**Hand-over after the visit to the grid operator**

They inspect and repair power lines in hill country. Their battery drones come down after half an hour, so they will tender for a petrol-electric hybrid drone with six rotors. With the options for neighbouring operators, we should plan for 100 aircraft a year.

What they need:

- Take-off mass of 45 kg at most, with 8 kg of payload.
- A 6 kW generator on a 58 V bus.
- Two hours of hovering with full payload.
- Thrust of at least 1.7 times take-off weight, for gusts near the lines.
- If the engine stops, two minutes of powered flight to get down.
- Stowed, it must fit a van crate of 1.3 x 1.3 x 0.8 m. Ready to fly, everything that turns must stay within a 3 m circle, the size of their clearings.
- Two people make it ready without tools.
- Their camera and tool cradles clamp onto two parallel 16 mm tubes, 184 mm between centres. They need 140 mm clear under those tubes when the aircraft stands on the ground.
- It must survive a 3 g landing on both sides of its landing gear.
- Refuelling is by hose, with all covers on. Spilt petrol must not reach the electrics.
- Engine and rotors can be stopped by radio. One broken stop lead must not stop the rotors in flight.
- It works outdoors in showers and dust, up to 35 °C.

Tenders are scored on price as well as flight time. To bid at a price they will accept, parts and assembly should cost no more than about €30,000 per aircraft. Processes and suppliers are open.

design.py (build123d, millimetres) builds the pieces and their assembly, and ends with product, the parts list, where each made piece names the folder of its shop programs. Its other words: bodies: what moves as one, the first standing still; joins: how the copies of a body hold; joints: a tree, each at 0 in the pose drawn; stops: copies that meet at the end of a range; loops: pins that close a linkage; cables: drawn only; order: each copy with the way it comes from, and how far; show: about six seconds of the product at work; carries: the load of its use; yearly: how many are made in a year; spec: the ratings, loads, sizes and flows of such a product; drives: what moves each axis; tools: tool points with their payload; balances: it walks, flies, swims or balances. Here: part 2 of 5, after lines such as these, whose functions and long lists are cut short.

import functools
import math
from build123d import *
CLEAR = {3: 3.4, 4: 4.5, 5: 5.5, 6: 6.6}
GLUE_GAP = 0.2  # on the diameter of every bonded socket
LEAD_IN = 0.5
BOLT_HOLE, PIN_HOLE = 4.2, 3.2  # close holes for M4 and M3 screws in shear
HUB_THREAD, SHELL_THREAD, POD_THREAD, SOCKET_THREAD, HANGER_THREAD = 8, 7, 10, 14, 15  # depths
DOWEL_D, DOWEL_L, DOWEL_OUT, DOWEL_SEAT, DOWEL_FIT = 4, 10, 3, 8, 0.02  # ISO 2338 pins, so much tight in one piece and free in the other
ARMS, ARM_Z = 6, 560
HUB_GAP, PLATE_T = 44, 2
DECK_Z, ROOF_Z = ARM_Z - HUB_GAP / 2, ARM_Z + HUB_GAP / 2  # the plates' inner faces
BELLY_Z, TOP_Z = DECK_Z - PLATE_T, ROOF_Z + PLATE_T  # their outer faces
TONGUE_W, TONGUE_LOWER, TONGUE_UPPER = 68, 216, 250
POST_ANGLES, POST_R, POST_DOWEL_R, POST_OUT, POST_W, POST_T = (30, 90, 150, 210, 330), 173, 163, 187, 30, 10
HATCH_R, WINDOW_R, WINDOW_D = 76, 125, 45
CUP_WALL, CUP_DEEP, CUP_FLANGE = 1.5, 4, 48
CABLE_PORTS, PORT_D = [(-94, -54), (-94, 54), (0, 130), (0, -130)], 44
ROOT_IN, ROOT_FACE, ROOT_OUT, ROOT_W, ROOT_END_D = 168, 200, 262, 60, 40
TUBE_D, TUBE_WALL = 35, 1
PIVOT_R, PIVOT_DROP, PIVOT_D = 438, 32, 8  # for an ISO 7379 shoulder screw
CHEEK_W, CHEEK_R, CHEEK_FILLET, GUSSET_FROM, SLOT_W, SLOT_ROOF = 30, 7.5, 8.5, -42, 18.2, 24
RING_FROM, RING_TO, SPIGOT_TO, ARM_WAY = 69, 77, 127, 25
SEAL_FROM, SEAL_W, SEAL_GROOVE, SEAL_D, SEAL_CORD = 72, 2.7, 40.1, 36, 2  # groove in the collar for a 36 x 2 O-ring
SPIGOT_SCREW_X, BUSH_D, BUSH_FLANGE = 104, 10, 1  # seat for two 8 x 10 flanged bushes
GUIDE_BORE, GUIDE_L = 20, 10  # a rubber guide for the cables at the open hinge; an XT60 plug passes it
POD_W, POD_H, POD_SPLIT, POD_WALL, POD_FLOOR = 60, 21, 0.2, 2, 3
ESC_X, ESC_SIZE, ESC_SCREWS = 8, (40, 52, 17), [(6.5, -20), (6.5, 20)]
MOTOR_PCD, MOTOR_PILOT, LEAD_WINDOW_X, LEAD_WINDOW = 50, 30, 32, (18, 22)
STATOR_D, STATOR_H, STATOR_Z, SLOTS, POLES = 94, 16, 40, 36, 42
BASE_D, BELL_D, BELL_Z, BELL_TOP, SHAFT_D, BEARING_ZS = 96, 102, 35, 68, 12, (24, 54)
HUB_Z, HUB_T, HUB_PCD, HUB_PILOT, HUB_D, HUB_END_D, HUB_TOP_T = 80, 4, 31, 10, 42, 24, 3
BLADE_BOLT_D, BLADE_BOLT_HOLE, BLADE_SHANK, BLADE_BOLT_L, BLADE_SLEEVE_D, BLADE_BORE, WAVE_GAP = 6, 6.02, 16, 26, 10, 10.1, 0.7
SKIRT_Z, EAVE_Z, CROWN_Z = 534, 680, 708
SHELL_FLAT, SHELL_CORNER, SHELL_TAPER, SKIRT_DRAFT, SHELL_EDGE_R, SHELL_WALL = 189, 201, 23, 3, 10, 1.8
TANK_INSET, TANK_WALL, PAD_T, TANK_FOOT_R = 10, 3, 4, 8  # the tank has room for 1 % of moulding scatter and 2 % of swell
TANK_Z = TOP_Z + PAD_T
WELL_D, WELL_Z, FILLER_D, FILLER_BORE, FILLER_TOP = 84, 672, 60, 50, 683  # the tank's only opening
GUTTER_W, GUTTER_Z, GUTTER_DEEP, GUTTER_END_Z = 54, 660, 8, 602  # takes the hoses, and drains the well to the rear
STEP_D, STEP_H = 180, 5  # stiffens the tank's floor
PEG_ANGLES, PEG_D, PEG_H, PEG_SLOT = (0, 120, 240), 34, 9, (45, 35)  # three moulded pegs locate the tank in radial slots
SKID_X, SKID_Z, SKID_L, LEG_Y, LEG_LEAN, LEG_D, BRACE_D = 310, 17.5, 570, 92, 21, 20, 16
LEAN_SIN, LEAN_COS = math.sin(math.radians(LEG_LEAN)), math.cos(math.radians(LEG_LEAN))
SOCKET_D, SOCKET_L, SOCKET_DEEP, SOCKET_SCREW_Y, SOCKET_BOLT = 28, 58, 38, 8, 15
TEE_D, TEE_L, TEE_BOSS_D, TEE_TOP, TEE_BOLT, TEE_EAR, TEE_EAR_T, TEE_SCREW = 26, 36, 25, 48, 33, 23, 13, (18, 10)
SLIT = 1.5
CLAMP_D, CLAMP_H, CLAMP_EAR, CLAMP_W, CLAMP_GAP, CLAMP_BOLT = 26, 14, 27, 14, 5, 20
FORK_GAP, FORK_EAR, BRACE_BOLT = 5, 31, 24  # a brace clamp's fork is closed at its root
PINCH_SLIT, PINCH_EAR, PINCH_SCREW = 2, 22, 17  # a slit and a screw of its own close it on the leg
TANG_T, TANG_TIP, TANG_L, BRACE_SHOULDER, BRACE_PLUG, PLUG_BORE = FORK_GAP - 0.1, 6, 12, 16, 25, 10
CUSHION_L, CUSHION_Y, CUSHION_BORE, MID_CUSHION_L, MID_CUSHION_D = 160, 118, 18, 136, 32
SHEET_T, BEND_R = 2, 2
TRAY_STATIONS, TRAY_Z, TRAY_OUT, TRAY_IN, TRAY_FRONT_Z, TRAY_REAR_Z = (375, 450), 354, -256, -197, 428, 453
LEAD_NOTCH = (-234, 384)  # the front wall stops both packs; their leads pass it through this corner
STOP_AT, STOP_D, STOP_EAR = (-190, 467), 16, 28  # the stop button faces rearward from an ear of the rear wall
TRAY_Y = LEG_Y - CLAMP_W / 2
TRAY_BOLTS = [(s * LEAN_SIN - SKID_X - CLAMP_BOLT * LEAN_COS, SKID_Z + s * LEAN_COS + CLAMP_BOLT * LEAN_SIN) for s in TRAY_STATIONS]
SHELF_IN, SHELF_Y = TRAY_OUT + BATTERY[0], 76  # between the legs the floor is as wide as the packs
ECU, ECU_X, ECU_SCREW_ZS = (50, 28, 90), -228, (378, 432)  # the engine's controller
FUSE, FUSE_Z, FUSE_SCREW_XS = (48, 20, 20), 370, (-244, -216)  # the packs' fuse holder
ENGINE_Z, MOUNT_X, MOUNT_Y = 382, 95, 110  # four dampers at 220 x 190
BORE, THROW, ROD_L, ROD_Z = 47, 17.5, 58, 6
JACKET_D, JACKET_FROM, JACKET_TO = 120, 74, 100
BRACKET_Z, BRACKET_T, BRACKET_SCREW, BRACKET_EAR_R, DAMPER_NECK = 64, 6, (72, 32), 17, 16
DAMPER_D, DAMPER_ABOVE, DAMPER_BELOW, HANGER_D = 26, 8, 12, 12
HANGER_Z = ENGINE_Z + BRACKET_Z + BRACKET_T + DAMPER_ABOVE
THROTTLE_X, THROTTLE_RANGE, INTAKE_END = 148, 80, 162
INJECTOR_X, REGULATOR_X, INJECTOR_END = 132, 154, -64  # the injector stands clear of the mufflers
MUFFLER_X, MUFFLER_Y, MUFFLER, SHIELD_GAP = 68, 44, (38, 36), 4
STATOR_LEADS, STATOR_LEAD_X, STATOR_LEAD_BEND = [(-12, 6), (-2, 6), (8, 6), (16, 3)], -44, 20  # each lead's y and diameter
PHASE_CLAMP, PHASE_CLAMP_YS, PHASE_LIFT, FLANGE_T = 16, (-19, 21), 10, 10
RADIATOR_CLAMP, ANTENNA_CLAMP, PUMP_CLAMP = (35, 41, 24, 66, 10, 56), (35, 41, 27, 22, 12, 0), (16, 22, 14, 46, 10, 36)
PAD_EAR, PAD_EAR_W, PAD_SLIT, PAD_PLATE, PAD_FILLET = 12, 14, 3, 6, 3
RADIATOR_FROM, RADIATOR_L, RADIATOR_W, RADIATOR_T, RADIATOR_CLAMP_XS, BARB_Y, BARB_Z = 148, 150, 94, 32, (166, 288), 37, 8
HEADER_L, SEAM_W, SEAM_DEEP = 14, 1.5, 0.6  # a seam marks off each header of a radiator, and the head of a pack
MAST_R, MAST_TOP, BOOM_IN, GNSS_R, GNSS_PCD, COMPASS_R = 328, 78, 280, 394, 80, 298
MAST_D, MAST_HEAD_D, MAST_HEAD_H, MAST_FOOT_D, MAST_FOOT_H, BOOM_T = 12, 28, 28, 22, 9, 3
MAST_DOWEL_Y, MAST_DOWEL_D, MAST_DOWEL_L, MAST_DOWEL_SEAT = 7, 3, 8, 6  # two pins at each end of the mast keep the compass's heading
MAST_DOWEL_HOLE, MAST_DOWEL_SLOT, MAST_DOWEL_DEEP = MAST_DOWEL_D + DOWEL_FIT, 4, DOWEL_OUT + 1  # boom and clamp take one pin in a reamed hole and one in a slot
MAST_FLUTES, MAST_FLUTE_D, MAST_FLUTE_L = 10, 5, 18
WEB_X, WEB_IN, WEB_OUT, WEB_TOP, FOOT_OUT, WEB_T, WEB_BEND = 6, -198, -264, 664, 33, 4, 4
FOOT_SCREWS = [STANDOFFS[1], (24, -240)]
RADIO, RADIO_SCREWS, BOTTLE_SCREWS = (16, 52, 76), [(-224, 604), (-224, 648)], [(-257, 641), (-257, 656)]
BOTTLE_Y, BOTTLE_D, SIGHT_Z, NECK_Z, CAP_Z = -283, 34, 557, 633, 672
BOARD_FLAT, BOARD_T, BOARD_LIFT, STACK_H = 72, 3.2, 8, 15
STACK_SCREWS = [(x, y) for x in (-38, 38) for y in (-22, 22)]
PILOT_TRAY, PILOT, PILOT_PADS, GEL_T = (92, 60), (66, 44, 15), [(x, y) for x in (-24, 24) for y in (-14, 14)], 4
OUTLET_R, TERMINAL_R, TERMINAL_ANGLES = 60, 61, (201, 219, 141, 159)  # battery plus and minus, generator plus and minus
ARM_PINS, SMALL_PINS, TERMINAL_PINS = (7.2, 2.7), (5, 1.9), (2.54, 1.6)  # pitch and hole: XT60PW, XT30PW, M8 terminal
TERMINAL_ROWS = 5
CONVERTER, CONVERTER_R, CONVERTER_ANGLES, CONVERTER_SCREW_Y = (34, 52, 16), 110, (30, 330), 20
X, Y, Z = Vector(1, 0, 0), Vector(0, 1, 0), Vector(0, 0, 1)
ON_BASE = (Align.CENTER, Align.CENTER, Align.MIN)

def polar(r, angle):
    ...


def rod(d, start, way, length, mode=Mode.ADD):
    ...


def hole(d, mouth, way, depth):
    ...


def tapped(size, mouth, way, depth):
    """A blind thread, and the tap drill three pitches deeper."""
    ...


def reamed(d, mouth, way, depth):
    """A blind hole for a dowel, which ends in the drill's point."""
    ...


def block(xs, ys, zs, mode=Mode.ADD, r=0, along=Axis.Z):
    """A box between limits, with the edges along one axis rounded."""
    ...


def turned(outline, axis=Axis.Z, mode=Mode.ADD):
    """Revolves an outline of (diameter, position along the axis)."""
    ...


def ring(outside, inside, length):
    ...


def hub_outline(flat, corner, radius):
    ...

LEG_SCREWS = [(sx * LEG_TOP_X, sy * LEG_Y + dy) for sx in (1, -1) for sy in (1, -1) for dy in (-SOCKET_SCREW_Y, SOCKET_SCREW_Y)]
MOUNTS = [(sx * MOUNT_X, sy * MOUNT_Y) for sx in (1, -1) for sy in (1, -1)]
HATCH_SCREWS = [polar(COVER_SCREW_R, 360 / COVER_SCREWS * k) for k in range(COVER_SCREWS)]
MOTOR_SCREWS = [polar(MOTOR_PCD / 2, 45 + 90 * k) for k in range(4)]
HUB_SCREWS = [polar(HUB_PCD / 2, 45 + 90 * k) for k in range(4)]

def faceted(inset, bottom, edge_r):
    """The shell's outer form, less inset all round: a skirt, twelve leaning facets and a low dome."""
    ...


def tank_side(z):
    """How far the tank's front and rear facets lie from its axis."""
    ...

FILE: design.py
def gutter(wall):
    """The room of the gutter, which falls from the well to the eave and runs out on the rear facet."""
    knee = GUTTER_END_Z + 12
    floor = [(FILLER_D / 2 + 6, WELL_Z - 0.5), (tank_side(GUTTER_Z) - GUTTER_DEEP, GUTTER_Z), (tank_side(knee) - GUTTER_DEEP, knee), (tank_side(GUTTER_END_Z) + 2, GUTTER_END_Z)]
    with BuildPart(mode=Mode.PRIVATE) as part:
        with BuildSketch(Plane.YZ) as side:
            Polygon(*floor, (SHELL_FLAT, floor[-1][1] - 8), (SHELL_FLAT, CROWN_Z), (floor[0][0], CROWN_Z), align=None)
            for corner in floor[1:]:
                fillet(side.vertices().sort_by_distance(corner)[0], 22)
            if wall:
                offset(amount=wall, kind=Kind.INTERSECTION)
        extrude(amount=GUTTER_W, both=True)
        with BuildSketch(Plane.XZ):
            with Locations((0, CROWN_Z)):
                Trapezoid(GUTTER_W + 2 * wall + 6, CROWN_Z - DECK_Z, 88, align=(Align.CENTER, Align.MIN), rotation=180)
        extrude(amount=-SHELL_FLAT, mode=Mode.INTERSECT)
        fillet([e for e in part.edges() if abs(e.center().X) > GUTTER_W / 4 and e.center().Z < WELL_Z and floor[0][0] < e.center().Y < SHELL_FLAT - 1], 2 + wall)
    return part.part


@functools.cache
def tank_form(wall):
    """The tank, less wall all round. Its neck stands in a well under the shell; its floor is unbroken."""
    body, channel = faceted(TANK_INSET + wall, TANK_Z + wall, TANK_FOOT_R - wall), gutter(wall)
    with BuildPart(mode=Mode.PRIVATE) as part:
        add(body)
        fillet(part.faces().sort_by(Axis.Z)[0].edges(), TANK_FOOT_R - wall)
        with BuildSketch(Plane.XZ) as well:
            Polygon((0, FILLER_TOP - wall), (FILLER_D / 2 - wall, FILLER_TOP - wall), (FILLER_D / 2 - wall + 0.4, WELL_Z - wall), (WELL_D / 2 + wall, WELL_Z - wall),
                    (WELL_D / 2 + wall + 8, CROWN_Z), (0, CROWN_Z), align=None)
            fillet([v for v in well.vertices() if v.Y < WELL_Z + 1], 3 + wall)
            Polygon((0, TANK_Z - 1), (STEP_D / 2 + 0.4 * wall + STEP_H + 1, TANK_Z - 1 + wall), (STEP_D / 2 + 0.4 * wall, TANK_Z + STEP_H + wall), (0, TANK_Z + STEP_H + wall), align=None)
        revolve(axis=Axis.Z, mode=Mode.SUBTRACT)
        add(channel, mode=Mode.SUBTRACT)
        with Locations(*[(*polar(WINDOW_R, a), TANK_Z + wall - PEG_H) for a in PEG_ANGLES]):
            Cone(PEG_D / 2 - wall - 0.5, PEG_D / 2 - wall, PEG_H, align=ON_BASE)
        fillet(part.edges().group_by(Axis.Z)[0], 5 - wall)
    return part.part


def make_fuel_tank():
    """Fills the room under the shell, and holds 7.5 L of petrol under 0.35 L of air. Its hollow pegs are sumps"""
    outer, inner = tank_form(0), tank_form(TANK_WALL)
    with BuildPart() as part:
        add(outer)
        add(inner, mode=Mode.SUBTRACT)
        hole(FILLER_BORE, (0, 0, FILLER_TOP), -Z, 2 * TANK_WALL)
    return part.part


def make_tank_pad():
    """Nitrile-bonded cork. It lifts the tank over the screw heads, and is the hatch's gasket. Its slots locate the tank's pegs, and let it swell"""
    outline = hub_outline(POST_DOWEL_R - DOWEL_D, ROOT_IN - 1, 10)
    with BuildPart() as part:
        with BuildSketch():
            add(outline)
            Circle(HATCH_R, mode=Mode.SUBTRACT)
            with Locations(*[Rot(0, 0, a) * Pos(WINDOW_R, 0) for a in PEG_ANGLES]):
                SlotOverall(*PEG_SLOT, mode=Mode.SUBTRACT)
            for d, spots in ((12, LEG_SCREWS + MOUNTS), (CLEAR[3], HATCH_SCREWS)):
                with Locations(*spots):
                    Circle(d / 2, mode=Mode.SUBTRACT)
        extrude(amount=PAD_T)
    return part.part


# ---------------------------------------------------------------- landing gear
def make_leg_socket():
    """z runs along the leg from the socket's mouth; its top is cut level with the hub."""
    top = Plane(origin=(0, 0, SOCKET_L), x_dir=(LEAN_COS, 0, -LEAN_SIN), z_dir=(LEAN_SIN, 0, LEAN_COS))
    seat = LEG_D + GLUE_GAP
    with BuildPart() as part:
        turned([(seat + 2 * LEAD_IN, 0), (SOCKET_D - 2, 0), (SOCKET_D, 1), (SOCKET_D, SOCKET_L + 8), (0, SOCKET_L + 8), (0, SOCKET_DEEP), (seat, SOCKET_DEEP), (seat, LEAD_IN)])
        split(bisect_by=top, keep=Keep.BOTTOM)
        for side in (-1, 1):
            tapped(5, (0, side * SOCKET_SCREW_Y, SOCKET_L), -top.z_dir, SOCKET_THREAD)
        hole(BOLT_HOLE, (0, -SOCKET_D / 2, SOCKET_BOLT), Y, SOCKET_D)
    return part.part


def tee_outline():
    """The tee seen along the skid: round below, with the clamp's ear toward the hub."""
    r = TEE_D / 2
    with BuildSketch(mode=Mode.PRIVATE) as sketch:
        Circle(r)
        Rectangle(TEE_D, r, align=(Align.CENTER, Align.MIN))
        Rectangle(TEE_EAR, TEE_EAR_T, align=(Align.MAX, Align.CENTER))
        fillet([v for v in sketch.vertices() if -r < v.X < 0 and v.Y < -1], 6.5)
    return sketch.sketch


def make_skid_tee():
    outline, seat = tee_outline(), LEG_D + GLUE_GAP
    with BuildPart() as part:
        extrude(Plane.XZ * outline, amount=TEE_L / 2, both=True)
        turned([(seat, TEE_D / 2), (TEE_BOSS_D, TEE_D / 2), (TEE_BOSS_D, TEE_TOP), (seat + 2 * LEAD_IN, TEE_TOP), (seat, TEE_TOP - LEAD_IN)])
        hole(LEG_D, (0, -TEE_L / 2, 0), Y, TEE_L)
        block((-TEE_EAR, 0), (-TEE_L / 2, TEE_L / 2), (-SLIT / 2, SLIT / 2), Mode.SUBTRACT)
        for side in (-1, 1):
            hole(CLEAR[4], (-TEE_SCREW[0], side * TEE_SCREW[1], 0), Z, TEE_EAR_T)
            hole(4, (-TEE_SCREW[0], side * TEE_SCREW[1], 0), -Z, TEE_EAR_T)
        hole(BOLT_HOLE, (0, -TEE_D / 2, TEE_BOLT), Y, TEE_D)
    return part.part


def leg_clamp_outline():
    with BuildSketch(mode=Mode.PRIVATE) as sketch:
        Circle(CLAMP_D / 2)
        Rectangle(CLAMP_EAR, CLAMP_W, align=(Align.MIN, Align.CENTER))
        fillet([v for v in sketch.vertices() if 0 < v.X < CLAMP_D / 2 - 0.1], 3.5)
    return sketch.sketch


def make_leg_clamp():
    """A slit ring. One bolt holds the battery tray on the outside of its ears, and draws the open slit shut."""
    outline = leg_clamp_outline()
    with BuildPart() as part:
        extrude(outline, amount=CLAMP_H / 2, both=True)
        hole(LEG_D, (0, 0, -CLAMP_H / 2), Z, CLAMP_H)
        block((0, CLAMP_EAR), (-CLAMP_GAP / 2, CLAMP_GAP / 2), (-CLAMP_H / 2, CLAMP_H / 2), Mode.SUBTRACT)
        hole(BOLT_HOLE, (CLAMP_BOLT, -CLAMP_W / 2, 0), Y, CLAMP_W)
    return part.part


def brace_clamp_outline():
    with BuildSketch(mode=Mode.PRIVATE) as sketch:
        Circle(CLAMP_D / 2)
        Rectangle(FORK_EAR, CLAMP_W, align=(Align.MIN, Align.CENTER))
        Rectangle(CLAMP_W, PINCH_EAR, align=(Align.CENTER, Align.MIN))
        fillet([v for v in sketch.vertices() if math.hypot(v.X, v.Y) < CLAMP_D / 2 + 0.1 and max(v.X, v.Y) > 1 and abs(v.X * v.Y) > 1], 3.5)
    return sketch.sketch


def brace_fork():
    """The room for a brace's tang."""
    with BuildSketch(mode=Mode.PRIVATE) as sketch:
        with Locations((CLAMP_D / 2 + FORK_EAR / 2, 0)):
            SlotOverall(FORK_EAR, FORK_GAP)
    return sketch.sketch


def make_brace_clamp():
    """A ring with a fork for a brace. Its slit lies beside the fork and is empty, so it closes on any leg within the tube's tolerance."""
    outline, fork = brace_clamp_outline(), brace_fork()
    with BuildPart() as part:
        extrude(outline, amount=CLAMP_H / 2, both=True)
        extrude(fork, amount=CLAMP_H / 2, both=True, mode=Mode.SUBTRACT)
        hole(LEG_D, (0, 0, -CLAMP_H / 2), Z, CLAMP_H)
        block((-PINCH_SLIT / 2, PINCH_SLIT / 2), (0, PINCH_EAR), (-CLAMP_H / 2, CLAMP_H / 2), Mode.SUBTRACT)
        hole(BOLT_HOLE, (BRACE_BOLT, -CLAMP_W / 2, 0), Y, CLAMP_W)
        hole(CLEAR[4], (0, PINCH_SCREW, 0), -X, CLAMP_W / 2)
        hole(4, (0, PINCH_SCREW, 0), X, CLAMP_W / 2)
    return part.part


PLUG_D = BRACE_D - 2 * TUBE_WALL - GLUE_GAP
BRACE_END = [(BRACE_D, -TANG_TIP), (BRACE_D, BRACE_SHOULDER), (PLUG_D, BRACE_SHOULDER),
             (PLUG_D, BRACE_SHOULDER + BRACE_PLUG - 1), (PLUG_D - 2, BRACE_SHOULDER + BRACE_PLUG)]


def make_brace_end():
    with BuildPart() as part:
        turned([(0, -TANG_TIP), *BRACE_END, (0, BRACE_SHOULDER + BRACE_PLUG)], Axis.X)
        hole(PLUG_BORE, (BRACE_SHOULDER, 0, 0), X, BRACE_PLUG)
        for ys in ((TANG_T / 2, BRACE_D), (-BRACE_D, -TANG_T / 2)):
            block((-TANG_TIP, TANG_L), ys, (-BRACE_D, BRACE_D), Mode.SUBTRACT)
        hole(BOLT_HOLE, (0, -TANG_T / 2, 0), Y, TANG_T)
    return part.part


def make_skid_sleeve():
    return ring(2 * SKID_Z, CUSHION_BORE, CUSHION_L)


def make_middle_sleeve():
    return ring(MID_CUSHION_D, CUSHION_BORE, MID_CUSHION_L)


def tray_wall(top, shoulder):
    """An end wall of the battery tray as (x, z), from the bend up. Its inner edge follows the leg; shoulder is the rest of its top."""
    foot = TRAY_Z + SHEET_T + BEND_R
    knee = foot + 6
    return [(TRAY_OUT, foot), (TRAY_IN, foot), (TRAY_IN, knee), (TRAY_IN + 5, knee + 2), (TRAY_IN + 5 + (top - knee - 2) * LEAN_SIN / LEAN_COS, top), *shoulder]


EAR_IN, EAR_OUT, EAR_TOP = STOP_AT[0] + STOP_EAR / 2, STOP_AT[0] - STOP_EAR / 2, STOP_AT[1] + STOP_EAR / 2
FRONT_SHOULDER = [(LEAD_NOTCH[0] + 4, TRAY_FRONT_Z), (LEAD_NOTCH[0], TRAY_FRONT_Z - 4), LEAD_NOTCH, (TRAY_OUT + 3, LEAD_NOTCH[1]), (TRAY_OUT, LEAD_NOTCH[1] - 3)]
REAR_SHOULDER = [(EAR_IN, TRAY_REAR_Z), (EAR_IN, EAR_TOP - 5), (EAR_IN - 5, EAR_TOP), (EAR_OUT + 5, EAR_TOP), (EAR_OUT, EAR_TOP - 5), (EAR_OUT, TRAY_REAR_Z),
                 (TRAY_OUT + 6, TRAY_REAR_Z), (TRAY_OUT, TRAY_REAR_Z - 6)]
# Each wall: side, outline, and its holes as (x, z, diameter)
TRAY_WALLS = [(-1, tray_wall(TRAY_FRONT_Z, FRONT_SHOULDER), [(*TRAY_BOLTS[0], CLEAR[4])] + [(x, FUSE_Z, CLEAR[4]) for x in FUSE_SCREW_XS]),
              (1, tray_wall(TRAY_REAR_Z, REAR_SHOULDER), [(*bolt, CLEAR[4]) for bolt in TRAY_BOLTS] + [(ECU_X, z, CLEAR[4]) for z in ECU_SCREW_ZS] + [(*STOP_AT, STOP_D + 0.3)])]


def tray_shelf():
    with BuildSketch(mode=Mode.PRIVATE) as sketch:
        with Locations((SHELF_IN, 0)):
            RectangleRounded(2 * (SHELF_IN - TRAY_IN), 2 * SHELF_Y, 5, align=(Align.MAX, Align.CENTER))
    return sketch.sketch


def make_battery_tray():
    outer, shelf = SHEET_T + BEND_R, tray_shelf()
    with BuildPart() as part:
        with BuildSketch(Plane.YZ.offset(TRAY_OUT)):
            with Locations((0, TRAY_Z + 20)):
                RectangleRounded(2 * TRAY_Y, 40, outer)
                RectangleRounded(2 * (TRAY_Y - SHEET_T), 40 - 2 * SHEET_T, BEND_R, mode=Mode.SUBTRACT)
            with Locations((0, TRAY_Z + outer)):
                Rectangle(3 * TRAY_Y, 40, align=(Align.CENTER, Align.MIN), mode=Mode.SUBTRACT)
        extrude(amount=TRAY_IN - TRAY_OUT)
        extrude(Pos(0, 0, TRAY_Z) * shelf, amount=SHEET_T)
        for side, outline, holes in TRAY_WALLS:
            with BuildSketch(Plane.XZ.offset(-side * (TRAY_Y - SHEET_T / 2))):
                Polygon(*outline, align=None)
                for x, z, d in holes:
                    with Locations((x, z)):
                        Circle(d / 2, mode=Mode.SUBTRACT)
            extrude(amount=SHEET_T / 2, both=True)
    return part.part


# ---------------------------------------------------------------- mounts
def bracket_outline():
    """One of the generator's two brackets: an ear for a damper at each end"""
    x, y, r = BRACKET_SCREW[0] - 14, BRACKET_SCREW[1] + 10, BRACKET_EAR_R
    with BuildSketch(mode=Mode.PRIVATE) as sketch:
        Polygon((x, -y), (MOUNT_X - r, -MOUNT_Y), (MOUNT_X + r, -MOUNT_Y), (MOUNT_X - 5, -y), (MOUNT_X - 5, y), (MOUNT_X + r, MOUNT_Y), (MOUNT_X - r, MOUNT_Y), (x, y), align=None)
        fillet([v for v in sketch.vertices() if abs(v.Y) < MOUNT_Y - 1], 20)
        with Locations((MOUNT_X, MOUNT_Y), (MOUNT_X, -MOUNT_Y)):
            Circle(r)
    return sketch.sketch


def bracket_windows():
    with BuildSketch(mode=Mode.PRIVATE) as sketch:
        with Locations((74, 0)):
            SlotOverall(44, 18, rotation=90)
        for side in (-1, 1):
            with Locations((82, side * 68)):
                SlotOverall(46, 17, rotation=side * 73)
    return sketch.sketch


def make_engine_bracket():
    outline, windows = bracket_outline(), bracket_windows()
    with BuildPart() as part:
        extrude(outline, amount=BRACKET_T)
        extrude(windows, amount=BRACKET_T, mode=Mode.SUBTRACT)
        for side in (-1, 1):
            hole(DAMPER_NECK, (MOUNT_X, side * MOUNT_Y, 0), Z, BRACKET_T)
            hole(CLEAR[6], (BRACKET_SCREW[0], side * BRACKET_SCREW[1], 0), Z, BRACKET_T)
    return part.part


HANGER_L = BELLY_Z - HANGER_Z


def make_hanger_post():
    """Hangs a damper from the lower plate"""
    with BuildPart() as part:
        turned([(0, 0), (HANGER_D - 1, 0), (HANGER_D, 0.5), (HANGER_D, HANGER_L - 0.5), (HANGER_D - 1, HANGER_L), (0, HANGER_L)])
        tapped(6, (0, 0, 0), Z, HANGER_THREAD)
        tapped(6, (0, 0, HANGER_L), -Z, HANGER_THREAD)
    return part.part


def pad_clamp_outline(bore, outside, height, width, thick, spacing):
    """A ring with a flat pad on top and two ears below."""
    with BuildSketch(mode=Mode.PRIVATE) as sketch:
        Circle(outside / 2)
        with Locations((0, height)):
            Rectangle(width, PAD_PLATE, align=(Align.CENTER, Align.MAX))
            Rectangle(min(width, outside), height, align=(Align.CENTER, Align.MAX))
        Rectangle(PAD_EAR_W, outside / 2 + PAD_EAR, align=(Align.CENTER, Align.MAX))
        fillet([v for v in sketch.vertices() if 1 < abs(v.Y) < height - 1 and -outside / 2 < v.Y and 1 < abs(v.X) <= outside / 2 + 0.01], PAD_FILLET)
    return sketch.sketch


def pinch_screw_y(sizes):
    return 5 - sizes[1] / 2 - PAD_EAR


def mast_slot(plane):
    """The slot for the mast's second pin. It points at the first pin's hole, so that the pins' spacing need not match."""
    with BuildSketch(plane, mode=Mode.PRIVATE) as sketch:
        with Locations((MAST_DOWEL_Y, 0)):
            SlotOverall(MAST_DOWEL_SLOT, MAST_DOWEL_HOLE)
    return sketch.sketch


def pad_slot():
    return mast_slot(Plane(origin=(0, ANTENNA_CLAMP[2], 0), x_dir=X, z_dir=Y))


def boom_slot():
    return mast_slot(Plane(origin=(MAST_R, 0, 0), x_dir=Y, z_dir=Z))


def pad_clamp(sizes):
    bore, outside, height, width, thick, spacing = sizes
    outline, slot = pad_clamp_outline(*sizes), pad_slot()
    with BuildPart() as part:
        extrude(outline, amount=thick / 2, both=True)
        hole(bore, (0, 0, -thick / 2), Z, thick)
        block((-PAD_SLIT / 2, PAD_SLIT / 2), (-outside / 2 - PAD_EAR, 0), (-thick / 2, thick / 2), Mode.SUBTRACT)
        hole(CLEAR[4], (0, pinch_screw_y(sizes), 0), X, PAD_EAR_W / 2)
        hole(4, (0, pinch_screw_y(sizes), 0), -X, PAD_EAR_W / 2)
        if spacing:
            for side in (-1, 1):
                hole(CLEAR[4], (side * spacing / 2, height, 0), -Y, PAD_PLATE)
        else:
            hole(5, (0, 0, 0), Y, height)
            reamed(MAST_DOWEL_HOLE, (-MAST_DOWEL_Y, height, 0), -Y, MAST_DOWEL_DEEP)
            extrude(slot, amount=MAST_DOWEL_DEEP, dir=-Y, mode=Mode.SUBTRACT)
    return part.part


def make_radiator_clamp():
    return pad_clamp(RADIATOR_CLAMP)


def make_antenna_clamp():
    return pad_clamp(ANTENNA_CLAMP)


def make_pump_clamp():
    return pad_clamp(PUMP_CLAMP)


MAST_L = MAST_TOP - ANTENNA_CLAMP[2]
MAST_NECK = MAST_L - MAST_HEAD_H
MAST = [(MAST_FOOT_D - 1, 0), (MAST_FOOT_D, 0.5), (MAST_FOOT_D, MAST_FOOT_H), (MAST_D, MAST_FOOT_H), (MAST_D, MAST_NECK),
        (MAST_HEAD_D - 4, MAST_NECK), (MAST_HEAD_D, MAST_NECK + 2), (MAST_HEAD_D, MAST_L)]
MAST_DOWELS = [(0, side * MAST_DOWEL_Y) for side in (-1, 1)]


def make_antenna_mast():
    with BuildPart() as part:
        turned([(CLEAR[5], 0), *MAST, (CLEAR[5], MAST_L)])
        with BuildSketch(Plane.XY.offset(MAST_L)):
            with PolarLocations(MAST_HEAD_D / 2, MAST_FLUTES):
                Circle(MAST_FLUTE_D / 2)
        extrude(amount=-MAST_FLUTE_L, mode=Mode.SUBTRACT)
        for x, y in MAST_DOWELS:
            reamed(MAST_DOWEL_D - DOWEL_FIT, (x, y, 0), Z, MAST_DOWEL_SEAT)
            reamed(MAST_DOWEL_D - DOWEL_FIT, (x, y, MAST_L), -Z, MAST_DOWEL_SEAT)
    return part.part


GNSS_SCREWS = [polar(GNSS_PCD / 2, 60 + 90 * k) for k in range(4)]


def make_antenna_boom():
    """x runs along the arm from the hub's centre."""
    slot = boom_slot()
    with BuildPart() as part:
        with BuildSketch():
            with Locations((BOOM_IN, 0)):
                RectangleRounded(GNSS_R - BOOM_IN, 34, 4, align=(Align.MIN, Align.CENTER))
            with Locations((GNSS_R, 0)):
                Circle(GNSS_PCD / 2 + 5)
                Circle(12, mode=Mode.SUBTRACT)
                with Locations(*GNSS_SCREWS):
                    Circle(CLEAR[3] / 2, mode=Mode.SUBTRACT)
            with Locations((MAST_R, 0)):
                Circle(CLEAR[5] / 2, mode=Mode.SUBTRACT)
                with Locations(MAST_DOWELS[0]):
                    Circle(MAST_DOWEL_HOLE / 2, mode=Mode.SUBTRACT)
            add(slot, mode=Mode.SUBTRACT)
        extrude(amount=BOOM_T)
    return part.part


WEB_FOOT_Y = -TONGUE_UPPER
WEB_OUTLINE = [(WEB_FOOT_Y, TOP_Z + WEB_T + WEB_BEND), (WEB_IN, TOP_Z + WEB_T + WEB_BEND), (WEB_IN, WEB_TOP - 3), (WEB_IN - 3, WEB_TOP), (WEB_OUT + 3, WEB_TOP),
               (WEB_OUT, WEB_TOP - 3), (WEB_OUT, NECK_Z), (WEB_FOOT_Y, NECK_Z - 20)]  # as (y, z)


def make_bottle_bracket():
    """An angle on the hub's tongue. It carries the radio and the coolant bottle."""
    outer = WEB_T + WEB_BEND
    with BuildPart() as part:
        with BuildSketch(Plane.XZ.offset(-WEB_IN)):
            with Locations((WEB_X + 30, TOP_Z + 30)):
                RectangleRounded(60, 60, outer)
                RectangleRounded(60 - 2 * WEB_T, 60 - 2 * WEB_T, WEB_BEND, mode=Mode.SUBTRACT)
            with Locations((WEB_X, TOP_Z)):
                Rectangle(FOOT_OUT - WEB_X, outer, align=(Align.MIN, Align.MIN), mode=Mode.INTERSECT)
        extrude(amount=WEB_IN - WEB_FOOT_Y)
        with BuildSketch(Plane.YZ.offset(WEB_X)):
            Polygon(*WEB_OUTLINE, align=None)
            with Locations(*RADIO_SCREWS, *BOTTLE_SCREWS):
                Circle(CLEAR[4] / 2, mode=Mode.SUBTRACT)
        extrude(amount=WEB_T)
        for x, y in FOOT_SCREWS:
            hole(CLEAR[4], (x, y, TOP_Z), Z, WEB_T)
    return part.part


def make_power_board():
    """Heavy-copper distribution board"""
    with BuildPart() as part:
        with BuildSketch():
            RegularPolygon(BOARD_FLAT, 12, major_radius=False, rotation=15)
            with Locations(*STACK_SCREWS):
                Circle(1.6, mode=Mode.SUBTRACT)
            for angles, r, (pitch, size), rows, columns in ((range(0, 360, 360 // ARMS), OUTLET_R, ARM_PINS, 1, 2), (CONVERTER_ANGLES, OUTLET_R, SMALL_PINS, 1, 2),
                                                            (TERMINAL_ANGLES, TERMINAL_R, TERMINAL_PINS, TERMINAL_ROWS, TERMINAL_ROWS)):
                with Locations(*[Rot(0, 0, a) * Pos(r, 0) for a in angles]), GridLocations(pitch, pitch, rows, columns):
                    Circle(size / 2, mode=Mode.SUBTRACT)
        extrude(amount=BOARD_T)
    return part.part


def make_autopilot_tray():
    """Stands over the power board"""
    with BuildPart() as part:
        with BuildSketch():
            RectangleRounded(*PILOT_TRAY, 8)
            RectangleRounded(30, 40, 6, mode=Mode.SUBTRACT)
            with Locations(*STACK_SCREWS):
                Circle(CLEAR[3] / 2, mode=Mode.SUBTRACT)
        extrude(amount=PLATE_T)
    return part.part


# ---------------------------------------------------------------- standard parts
SOCKET_HEADS = {3: (5.5, 2.5), 4: (7, 3), 5: (8.5, 4), 6: (10, 5)}  # ISO 4762: head, key
BUTTON_HEADS = {3: (5.7, 1.65, 2), 4: (7.6, 2.2, 2.5), 5: (9.5, 2.75, 3), 6: (10.5, 3.3, 4)}  # ISO 7380: head, height, key
LOCKNUTS = {3: (5.5, 2.4, 4), 4: (7, 3.2, 5), 5: (8, 4.7, 6.2), 6: (10, 5.2, 7)}  # ISO 10511: flats, hexagon's height, height


def hexagon(flats, z0, z1, mode=Mode.ADD):
    with BuildSketch(Plane.XY.offset(z0), mode=Mode.PRIVATE) as sketch:
        RegularPolygon(flats / 2, 6, major_radius=False)
    extrude(sketch.sketch, amount=z1 - z0, mode=mode)


def cap_screw(size, length):
    head, key = SOCKET_HEADS[size]
    with BuildPart() as part:
        turned([(0, -length), (size, -length), (size, 0), (head, 0), (head, 0.9 * size), (0.9 * head, size), (0, size)])
        hexagon(key, 0.45 * size, size, Mode.SUBTRACT)
    return part.part


def button_screw(size, length):
    head, height, key = BUTTON_HEADS[size]
    with BuildPart() as part:
        turned([(0, -length), (size, -length), (size, 0), (head, 0), (head, 0.15 * height), (0.85 * head, 0.55 * height), (0.5 * head, height), (0, height)])
        hexagon(key, 0.35 * height, height, Mode.SUBTRACT)
    return part.part


def set_screw(size, length):
    with BuildPart() as part:
        rod(size, (0, 0, 0), -Z, length)
        hexagon(size / 2, -2, 0, Mode.SUBTRACT)
    return part.part


def locknut(size):
    flats, body, height = LOCKNUTS[size]
    with BuildPart() as part:
        hexagon(flats, 0, body)
        rod(0.9 * flats, (0, 0, body), Z, height - body)
        hole(size, (0, 0, 0), Z, height)
    return part.part


def standoff(size, flats, length):
    with BuildPart() as part:
        hexagon(flats, 0, length)
        hole(size, (0, 0, 0), Z, length)
    return part.part


PIN_THREAD, STUD_L, STACK_THREAD, M6_WASHER_T = 11, 7, 7, 1.6


def make_stack_standoff():
    with BuildPart() as part:
        hexagon(5.5, 0, STACK_H)
        rod(3, (0, 0, 0), -Z, STUD_L)
        hole(3, (0, 0, STACK_H), -Z, STACK_THREAD)
    return part.part


def make_hinge_pin():
    """ISO 7379 shoulder screw, 8 x 30 with an M6 thread."""
    with BuildPart() as part:
        turned([(0, -CHEEK_W - PIN_THREAD), (6, -CHEEK_W - PIN_THREAD), (6, -CHEEK_W), (PIVOT_D - 0.04, -CHEEK_W), (PIVOT_D - 0.04, 0), (13, 0), (13, 5.5), (0, 5.5)])
        hexagon(4, 2.2, 5.5, Mode.SUBTRACT)
    return part.part


def make_blade_bolt():
    """A close-tolerance bolt: its plain shank reaches through both plates of the hub."""
    head, height, key = BUTTON_HEADS[BLADE_BOLT_D]
    with BuildPart() as part:
        turned([(0, -BLADE_BOLT_L), (BLADE_BOLT_D, -BLADE_BOLT_L), (BLADE_BOLT_D, -BLADE_SHANK), (BLADE_BOLT_D - 0.02, -BLADE_SHANK), (BLADE_BOLT_D - 0.02, 0),
                (head + 2, 0), (head + 2, 0.5 * height), (0.7 * head, height), (0, height)])
        hexagon(key, 0.35 * height, height, Mode.SUBTRACT)
    return part.part


def dowel(d, length):
    with BuildPart() as part:
        turned([(0, 0), (d - 0.4, 0), (d, 0.6), (d, length - 0.6), (d - 0.4, length), (0, length)])
    return part.part


def make_hinge_bush():
    with BuildPart() as part:
        turned([(PIVOT_D + 0.02, -6.5), (BUSH_D + 0.04, -6.5), (BUSH_D + 0.04, 0), (15, 0), (15, BUSH_FLANGE), (PIVOT_D + 0.02, BUSH_FLANGE)])
    return part.part


def make_grommet():
    bore, lip = PORT_D - 5, PORT_D + 5
    with BuildPart() as part:
        turned([(bore + 2, -2), (lip - 2, -2), (lip, 0), (PORT_D, 0), (PORT_D, PLATE_T), (lip, PLATE_T), (lip - 2, PLATE_T + 2), (bore + 2, PLATE_T + 2), (bore, PLATE_T), (bore, 0)])
    return part.part


def make_window_cup():
    """Shuts a window of the upper plate from below, and leaves room for the tank's peg."""
    seat = WINDOW_D - GLUE_GAP
    bore, foot = seat - 2 * CUP_WALL, -CUP_DEEP - CUP_WALL
    with BuildPart() as part:
        turned([(0, foot), (seat - 2, foot), (seat, foot + 1), (seat, -CUP_WALL), (CUP_FLANGE, -CUP_WALL), (CUP_FLANGE, 0), (seat, 0), (seat, PLATE_T - LEAD_IN),
                (seat - 2 * LEAD_IN, PLATE_T), (bore, PLATE_T), (bore, -CUP_DEEP), (0, -CUP_DEEP)])
    return part.part


def make_cable_guide():
    seat = ARM_WAY - GLUE_GAP
    with BuildPart() as part:
        turned([(GUIDE_BORE + 2, 0), (seat, 0), (seat, GUIDE_L), (GUIDE_BORE + 2, GUIDE_L), (GUIDE_BORE, GUIDE_L - 3), (GUIDE_BORE, 3)])
    return part.part


def make_collar_seal():
    with BuildPart() as part:
        Torus((SEAL_D + SEAL_CORD) / 2, SEAL_CORD / 2)
    return part.part


def make_skid_plug():
    rib = LEG_D - 2 * TUBE_WALL + 0.6
    with BuildPart() as part:
        turned([(0, -12), (rib - 2, -12), (rib, -10), (rib, 0), (LEG_D, 0), (LEG_D, 2), (LEG_D - 3, 3), (12, 3), (12, 1), (0, 1)])
    return part.part


# ---------------------------------------------------------------- bought: rotor drive, inside
BEARING_D, BEARING_W = 24, 6  # 6901
STATOR_BORE, MAGNET_T, AIR_GAP = 68, 2, 0.4

def make_motor_base():
    web = STATOR_Z + 6
    with BuildPart() as part:
        turned([(BEARING_D, POD_H - 2), (MOTOR_PILOT - 0.1, POD_H - 2), (MOTOR_PILOT - 0.1, POD_H), (BASE_D - 4, POD_H), (BASE_D, POD_H + 2), (BASE_D, BELL_Z - 1.5),
                (BASE_D - 4, BELL_Z - 1.5), (BASE_D - 4, POD_H + 3), (60, POD_H + 3), (60, POD_H + 10), (32, POD_H + 10), (32, web), (STATOR_BORE - 4, web),
                (STATOR_BORE - 4, STATOR_Z), (STATOR_BORE, STATOR_Z), (STATOR_BORE, STATOR_Z + STATOR_H), (STATOR_BORE - 4, STATOR_Z + STATOR_H), (STATOR_BORE - 4, web + 3),
                (32, web + 3), (32, BEARING_ZS[1] + BEARING_W), (BEARING_D, BEARING_ZS[1] + BEARING_W), (BEARING_D, BEARING_ZS[1]), (BEARING_D - 3, BEARING_ZS[1]),
                (BEARING_D - 3, BEARING_ZS[0] + BEARING_W), (BEARING_D, BEARING_ZS[0] + BEARING_W)])
        block((LEAD_WINDOW_X - 9, LEAD_WINDOW_X + 11), (-LEAD_WINDOW[1] / 2, LEAD_WINDOW[1] / 2), (POD_H, POD_H + 10), Mode.SUBTRACT, 5)
        for x, y in MOTOR_SCREWS:
            hole(4, (x, y, POD_H), Z, 9)
    return part.part


@functools.cache
def make_motor_stator():
    with BuildPart() as part:
        with BuildSketch(Plane.XY.offset(STATOR_Z)):
            Circle(STATOR_BORE / 2 + 2.5)
            with PolarLocations(STATOR_D / 2 - 6, SLOTS):
                Rectangle(11, 3)
            with PolarLocations(STATOR_D / 2 - 0.7, SLOTS):
                Rectangle(1.2, 6)
            Circle(STATOR_BORE / 2, mode=Mode.SUBTRACT)
        extrude(amount=STATOR_H)
    return part.part


def make_motor_winding():
    with BuildPart() as part:
        with BuildSketch(Plane.XY.offset(STATOR_Z - 3)):
            Circle(STATOR_BORE / 2 + 5)
            with PolarLocations(STATOR_D / 2 - 5.5, SLOTS):
                Rectangle(7.6, 6.2)
            Circle(STATOR_BORE / 2 + 3, mode=Mode.SUBTRACT)
        extrude(amount=STATOR_H + 6)
        with BuildSketch(Plane.XY.offset(STATOR_Z)):
            with PolarLocations(STATOR_D / 2 - 6, SLOTS):
                Rectangle(11, 3)
        extrude(amount=STATOR_H, mode=Mode.SUBTRACT)
    return part.part


def make_motor_bell():
    """Bell with its magnets, shaft and circlip."""
    iron, shaft, top = STATOR_D + 2 * (AIR_GAP + MAGNET_T), SHAFT_D - 0.04, BEARING_ZS[1] + BEARING_W
    with BuildPart() as part:
        turned([(0, BEARING_ZS[0] - 3), (shaft, BEARING_ZS[0] - 3), (shaft, BEARING_ZS[0] - 1.1), (16, BEARING_ZS[0] - 1.1), (16, BEARING_ZS[0] - 0.1), (shaft, BEARING_ZS[0] - 0.1),
                (shaft, top), (16, top), (16, top + 2), (HUB_D, BELL_TOP - 3), (iron - 8, BELL_TOP - 3), (iron, BELL_TOP - 7), (iron, BELL_Z), (BELL_D, BELL_Z),
                (BELL_D, BELL_TOP - 5), (BELL_D - 9, BELL_TOP), (HUB_D, BELL_TOP), (HUB_D, HUB_Z), (HUB_PILOT - 0.04, HUB_Z), (HUB_PILOT - 0.04, HUB_Z + 5), (HUB_PILOT - 2, HUB_Z + 6), (0, HUB_Z + 6)])
        with BuildSketch(Plane.XY.offset(STATOR_Z)):
            with PolarLocations(iron / 2 - MAGNET_T, POLES):
                Rectangle(MAGNET_T + 0.5, 5.6, align=(Align.MIN, Align.CENTER))
        extrude(amount=STATOR_H)
        with BuildSketch(Plane.XY.offset(BELL_TOP)):
            with PolarLocations(34, 6):
                Circle(9)
        extrude(amount=-5, mode=Mode.SUBTRACT)
        for x, y in HUB_SCREWS:
            hole(4, (x, y, HUB_Z), -Z, 11)
    return part.part


ESC_Z = POD_FLOOR - POD_H


def make_speed_controller():
    with BuildPart() as part:
        block((ESC_X - ESC_SIZE[0] / 2, ESC_X + ESC_SIZE[0] / 2), (-ESC_SIZE[1] / 2, ESC_SIZE[1] / 2), (ESC_Z, ESC_Z + ESC_SIZE[2]), r=4)
        for x, y in ESC_SCREWS:
            hole(3, (x, y, ESC_Z), Z, 7)
    return part.part


CASE_X, CASE_Y, CASE_Z, JOURNAL_D, MAIN_BEARING = 42, 40, 44, 17, (35, 10)  # 6003 bearings
MAIN_ZS, PIN_D, WRIST_D, CROWN = (-34, 24), 16, 10, 16
HEAD_BARB_X, HEAD_BARB_Y = JACKET_D / 2 + 16, JACKET_TO - 10
FLANGE_Z = BRACKET_Z - FLANGE_T


def make_crankcase():
    """Crankcase with both barrels, its flange for the brackets, and the neck that carries the generator."""
    with BuildPart() as part:
        block((-CASE_X, CASE_X), (-CASE_Y, CASE_Y), (-CASE_Z, CASE_Z), r=16)
        turned([(0, CASE_Z), (52, CASE_Z), (52, BRACKET_Z + 14), (40, BRACKET_Z + 14), (40, BRACKET_Z + 36), (0, BRACKET_Z + 36)])
        block((-82, 82), (-CASE_Y, CASE_Y), (FLANGE_Z, BRACKET_Z), r=10)
        block((STATOR_LEAD_X - 13, STATOR_LEAD_X + 7), PHASE_CLAMP_YS, (FLANGE_Z, BRACKET_Z), Mode.SUBTRACT, 4)
        rod(68, (0, -JACKET_FROM, 0), Y, 2 * JACKET_FROM)
        for side in (-1, 1):
            rod(76, (0, side * (JACKET_FROM - 22), 0), side * Y, 5)
            rod(24, (0, side * MUFFLER_Y, -6), X, MUFFLER_X)
        rod(38, (0, 0, 0), X, 64)
        hole(BORE + 0.1, (0, -JACKET_FROM, 0), Y, 2 * JACKET_FROM)
        turned([(0, MAIN_ZS[0] - 2), (MAIN_BEARING[0] - 6, MAIN_ZS[0] - 2), (MAIN_BEARING[0] - 6, MAIN_ZS[0]), (MAIN_BEARING[0], MAIN_ZS[0]), (MAIN_BEARING[0], -MAIN_ZS[1]), (68, -MAIN_ZS[1]), (68, MAIN_ZS[1]), (MAIN_BEARING[0], MAIN_ZS[1]),
                (MAIN_BEARING[0], -MAIN_ZS[0]), (JOURNAL_D + 0.2, -MAIN_ZS[0]), (JOURNAL_D + 0.2, BRACKET_Z + 36), (0, BRACKET_Z + 36)], mode=Mode.SUBTRACT)
        hole(28, (0, 0, 0), X, 64)
        for sx in (-1, 1):
            for sy in (-1, 1):
                hole(6, (sx * BRACKET_SCREW[0], sy * BRACKET_SCREW[1], BRACKET_Z), -Z, 10)
    return part.part


def make_water_jacket():
    """z runs out along the cylinder."""
    with BuildPart() as part:
        turned([(BORE + 0.1, JACKET_FROM), (JACKET_D - 8, JACKET_FROM), (JACKET_D, JACKET_FROM + 4), (JACKET_D, JACKET_TO - 3), (JACKET_D + 3, JACKET_TO - 3), (JACKET_D + 3, JACKET_TO),
                (JACKET_D - 6, JACKET_TO), (JACKET_D - 6, JACKET_FROM + 4), (58, JACKET_FROM + 4), (58, JACKET_TO), (10, JACKET_TO), (10, 96), (BORE + 0.1, 93)])
        for side in (-1, 1):
            rod(BARB_D, (side * HEAD_BARB_X, 0, HEAD_BARB_Y), -side * X, 18)
    return part.part


def make_head_cover():
    with BuildPart() as part:
        turned([(10, JACKET_TO), (JACKET_D - 4, JACKET_TO), (JACKET_D - 6, JACKET_TO + 2.5), (40, JACKET_TO + 4), (10, JACKET_TO + 4)])
        for k in range(8):
            rod(6, (*polar(JACKET_D / 2 - 9, 45 * k), JACKET_TO + 1), Z, 4)
    return part.part


def make_spark_plug():
    with BuildPart() as part:
        turned([(0, 96), (10, 96), (10, JACKET_TO + 4), (20, JACKET_TO + 4), (20, JACKET_TO + 8), (11, JACKET_TO + 8), (11, JACKET_TO + 24), (6, JACKET_TO + 24), (6, JACKET_TO + 30), (0, JACKET_TO + 30)])
        hexagon(16, JACKET_TO + 8, JACKET_TO + 15)
    return part.part


GENERATOR_D, GENERATOR_Z, GENERATOR_TOP = 142, BRACKET_Z + 16, BRACKET_Z + 46


def make_crankshaft():
    with BuildPart() as part:
        for z0, z1 in ((-MAIN_ZS[1] + 0.2, -ROD_Z - 4.2), (4.2 - ROD_Z, ROD_Z - 4.2), (ROD_Z + 4.2, MAIN_ZS[1] - 0.2)):
            rod(52, (0, 0, z0), Z, z1 - z0)
        for side in (-1, 1):
            rod(PIN_D, (side * THROW, 0, side * ROD_Z - 4.2), Z, 8.4)
        rod(JOURNAL_D - 0.04, (0, 0, -MAIN_ZS[1] + 1), -Z, 11)
        rod(JOURNAL_D - 0.04, (0, 0, MAIN_ZS[1] - 1), Z, GENERATOR_TOP + 16 - MAIN_ZS[1])
        hexagon(22, GENERATOR_TOP + 4, GENERATOR_TOP + 12)
    return part.part


def make_connecting_rod():
    with BuildPart() as part:
        with BuildSketch():
            Circle(PIN_D / 2 + 4)
            with Locations((ROD_L, 0)):
                Circle(WRIST_D / 2 + 3)
            Rectangle(ROD_L, 10, align=(Align.MIN, Align.CENTER))
            Circle(PIN_D / 2 + 0.03, mode=Mode.SUBTRACT)
            with Locations((ROD_L, 0)):
                Circle(WRIST_D / 2 + 0.03, mode=Mode.SUBTRACT)
        extrude(amount=4, both=True)
    return part.part


def make_piston():
    """x runs out along the cylinder from the wrist pin."""
    with BuildPart() as part:
        turned([(BORE - 5, -12), (BORE, -12), (BORE, CROWN - 6), (BORE - 3, CROWN - 6), (BORE - 3, CROWN - 4.5), (BORE, CROWN - 4.5), (BORE, CROWN), (0, CROWN), (0, CROWN - 5), (BORE - 5, CROWN - 5)], Axis.X)
        rod(WRIST_D, (0, 0, 1.5 - BORE / 2), Z, BORE - 3)
    return part.part


def make_generator_stator():
    with BuildPart() as part:
        with BuildSketch(Plane.XY.offset(GENERATOR_Z + 2)):
            Circle(46)
            with PolarLocations(54, 24):
                Rectangle(20, 9)
            with PolarLocations(33, 6):
                Circle(9, mode=Mode.SUBTRACT)
            Circle(20, mode=Mode.SUBTRACT)
        extrude(amount=18)
    return part.part


def make_generator_rotor():
    with BuildPart() as part:
        turned([(JOURNAL_D - 0.04, GENERATOR_TOP - 8), (56, GENERATOR_TOP - 8), (56, GENERATOR_TOP - 4), (130, GENERATOR_TOP - 4), (130, GENERATOR_Z), (GENERATOR_D, GENERATOR_Z),
                (GENERATOR_D, GENERATOR_TOP - 2), (GENERATOR_D - 4, GENERATOR_TOP), (56, GENERATOR_TOP), (56, GENERATOR_TOP + 4), (JOURNAL_D - 0.04, GENERATOR_TOP + 4)])
        with BuildSketch(Plane.XY.offset(GENERATOR_TOP)):
            with PolarLocations(47, 12):
                Trapezoid(22, 30, 80, rotation=90)
        extrude(amount=-4, mode=Mode.SUBTRACT)
        for k in range(6):
            rod(7, (*polar(21, 60 * k), GENERATOR_TOP + 4), Z, 4)
    return part.part


def make_muffler():
    """Its tail pipe blows down and outward, away from hoses and air filter."""
    end, half = MUFFLER_X + MUFFLER[0], MUFFLER[1] / 2
    with BuildPart() as part:
        block((MUFFLER_X, end), (-half, half), (-56, 50), r=8)
        rod(18, (MUFFLER_X + 22, 0, -44), X - Z, 46)
        block((MUFFLER_X + 1, end - 1), (1 - half, half - 1), (-55, 49), Mode.SUBTRACT, 7)
        hole(16, (MUFFLER_X + 22, 0, -44), X - Z, 46)
    return part.part


def make_heat_shield():
    """Bright sheet on four studs, round the two faces of a muffler that look at the intake and the fuel hoses."""
    end, side = MUFFLER_X + MUFFLER[0], MUFFLER_Y - MUFFLER[1] / 2
    with BuildPart() as part:
        block((MUFFLER_X + 4, end + SHIELD_GAP + 0.5), (side - SHIELD_GAP - 0.5, side + MUFFLER[1]), (-48, 48))
        block((MUFFLER_X, end + SHIELD_GAP), (side - SHIELD_GAP, side + MUFFLER[1]), (-48, 48), Mode.SUBTRACT)
        for z in (-34, 34):
            rod(6, (end, MUFFLER_Y, z), X, SHIELD_GAP)
            rod(6, (MUFFLER_X + MUFFLER[0] / 2, side, z), -Y, SHIELD_GAP)
    return part.part


def make_throttle_body():
    """The intake pipe, with the injector under it."""
    with BuildPart() as part:
        turned([(28, 64), (44, 64), (44, 70), (34, 70), (34, INJECTOR_X - 10), (36, INJECTOR_X - 10), (36, INTAKE_END), (28, INTAKE_END)], Axis.X)
        rod(12, (THROTTLE_X, 0, 15), Z, 7)
        rod(12, (INJECTOR_X, 0, -15), -Z, 26)
        hole(5.1, (THROTTLE_X, 0, -16), Z, 38)
    return part.part


def make_fuel_regulator():
    """The rail under the injector. It holds 3 bar, and sends surplus fuel and vapour back to the tank."""
    floor = INJECTOR_END + 12
    with BuildPart() as part:
        block((INJECTOR_X - 7, REGULATOR_X), (-7, 7), (floor, -41), r=3)
        rod(22, (REGULATOR_X, 0, floor), Z, 14)
        for x in (INJECTOR_X, REGULATOR_X):
            rod(FUEL_BARB_D, (x, 0, INJECTOR_END), Z, 12)
    return part.part


def make_throttle_servo():
    with BuildPart() as part:
        block((THROTTLE_X - 22, THROTTLE_X + 10), (-10, 10), (22, 50), r=2)
        hole(5.1, (THROTTLE_X, 0, 22), Z, 10)
    return part.part


def make_throttle_valve():
    with BuildPart() as part:
        rod(5, (THROTTLE_X, 0, -15.9), Z, 47.8)
        rod(27.4, (THROTTLE_X - 0.6, 0, 0), X, 1.2)
    return part.part


def make_air_filter():
    with BuildPart() as part:
        turned([(d, INTAKE_END + s) for d, s in ((28, 0), (74, 0), (74, 6), (60, 6), (54, 40), (64, 40), (64, 46), (0, 46), (0, 42), (28, 42))], Axis.X)
        with BuildSketch(Plane.YZ.offset(INTAKE_END + 6)):
            with PolarLocations(28, 24):
                Rectangle(7, 3)
        extrude(amount=34)
    return part.part


RECTIFIER_X, RECTIFIER_Z, IGNITION_X, IGNITION_TOP = -104, -84, -100, 34
PHASE_X, PHASE_Z, PHASE_CLAMP_AT = IGNITION_X - PHASE_LIFT, FLANGE_Z - PHASE_LIFT, (-74, 14)  # where the leads fall and run, and the clamps' x and z
OUTPUT_FUSE = (RECTIFIER_X, RECTIFIER_X + 44), (-22, -2), (RECTIFIER_Z - 12, RECTIFIER_Z + 6)


def make_rectifier():
    """An active three-phase bridge: it drives the generator as a motor to start the engine, and then rectifies its current."""
    with BuildPart() as part:
        block((RECTIFIER_X, 40), (-34, 34), (RECTIFIER_Z + 6, -CASE_Z), r=5)
        for k in range(7):
            block((RECTIFIER_X + 6, 34), (-31 + 10 * k, -29 + 10 * k), (RECTIFIER_Z, RECTIFIER_Z + 6))
        block(*OUTPUT_FUSE, Mode.SUBTRACT)
        block((PHASE_X - 7, RECTIFIER_X), PHASE_CLAMP_YS, (-CASE_Z - 16, -CASE_Z))
    return part.part


def make_output_fuse():
    """A covered 150 A fuse on the rectifier's plus."""
    with BuildPart() as part:
        block(*OUTPUT_FUSE, r=3)
    return part.part


def make_phase_clamp():
    """A split rubber block in a steel saddle, screwed on at both ends; x runs along the leads, and z stands on its seat."""
    half, (near, far) = PHASE_CLAMP / 2, PHASE_CLAMP_YS
    with BuildPart() as part:
        block((-half, half), PHASE_CLAMP_YS, (0, PHASE_CLAMP), r=2, along=Axis.X)
        block((-half, half), (near - 7, far + 6), (0, 1.5), r=2)
        for y in (near - 3.5, far + 3):
            rod(5.5, (0, y, 1.5), Z, 2)
        for y, d in STATOR_LEADS:
            hole(d, (-half, y, PHASE_LIFT), X, PHASE_CLAMP)
    return part.part


def make_ignition():
    with BuildPart() as part:
        block((IGNITION_X + 4, -CASE_X), (-34, 34), (-38, IGNITION_TOP), r=6, along=Axis.X)
        for k in range(6):
            block((IGNITION_X, IGNITION_X + 4), (-28, 28), (-28 + 10 * k, -24 + 10 * k))
    return part.part


def make_damper():
    top = DAMPER_BELOW + BRACKET_T
    with BuildPart() as part:
        turned([(6.2, 0), (DAMPER_D - 4, 0), (DAMPER_D, 3), (DAMPER_D, DAMPER_BELOW), (DAMPER_NECK, DAMPER_BELOW), (DAMPER_NECK, top), (DAMPER_D - 4, top),
                (DAMPER_D - 4, top + 2), (HANGER_D + 3, top + DAMPER_ABOVE), (6.2, top + DAMPER_ABOVE)])
    return part.part


# ---------------------------------------------------------------- bought: cooling, fuel and electrics
BARB_X, BARB_D, FUEL_BARB_D = RADIATOR_FROM - 18, 10, 5  # for hoses of 10 and 5 mm bore
HOSE_D, FUEL_HOSE_D, FERRULE_L = 13, 8, 9


def seam(xs, ys, zs, along, r=4):
    """A shallow groove round a box whose edges along one axis are rounded."""
    block(xs, ys, zs, Mode.SUBTRACT)
    inner = [span if axis == along else (span[0] + SEAM_DEEP, span[1] - SEAM_DEEP) for span, axis in ((xs, Axis.X), (ys, Axis.Y), (zs, Axis.Z))]
    block(*inner, r=r - SEAM_DEEP, along=along)


def make_radiator():
    x0, x1, z0, half = RADIATOR_FROM, RADIATOR_FROM + RADIATOR_L, RADIATOR_CLAMP[2], RADIATOR_W / 2
    with BuildPart() as part:
        block((x0, x1), (-half, half), (z0, z0 + RADIATOR_T), r=4, along=Axis.X)
        with BuildSketch(Plane.XY.offset(z0)):
            with Locations(((x0 + x1) / 2 + 3, 0)), GridLocations(0, 6.5, 1, 13):
                Rectangle(RADIATOR_L - 48, 3.5)
        extrude(amount=RADIATOR_T, mode=Mode.SUBTRACT)
        for x in (x0 + HEADER_L - SEAM_W, x1 - HEADER_L):
            seam((x, x + SEAM_W), (-half, half), (z0, z0 + RADIATOR_T), Axis.X)
        for side in (-1, 1):
            for x in (x0 + 2 * HEADER_L, x1 - 2 * HEADER_L):  # sunk screws in the side plates
                mouth = Vector(x, side * half, z0 + RADIATOR_T / 2)
                hole(7, mouth, -side * Y, SEAM_DEEP)
                rod(5.5, mouth, -side * Y, SEAM_DEEP)
                hole(2.5, mouth, -side * Y, 2)
        block((x0 - 2, x0), (5 - half, half - 5), (z0 + 5, z0 + RADIATOR_T - 5), r=3, along=Axis.X)
        for side in (-1, 1):
            rod(12, (x0 + 6, side * BARB_Y, BARB_Z - 6), Z, z0 - BARB_Z + 7)
            rod(BARB_D, (BARB_X, side * BARB_Y, BARB_Z), X, x0 + 6 - BARB_X)
            for x in RADIATOR_CLAMP_XS:
                hole(4, (x, side * RADIATOR_CLAMP[5] / 2, z0), Z, 8)
    return part.part
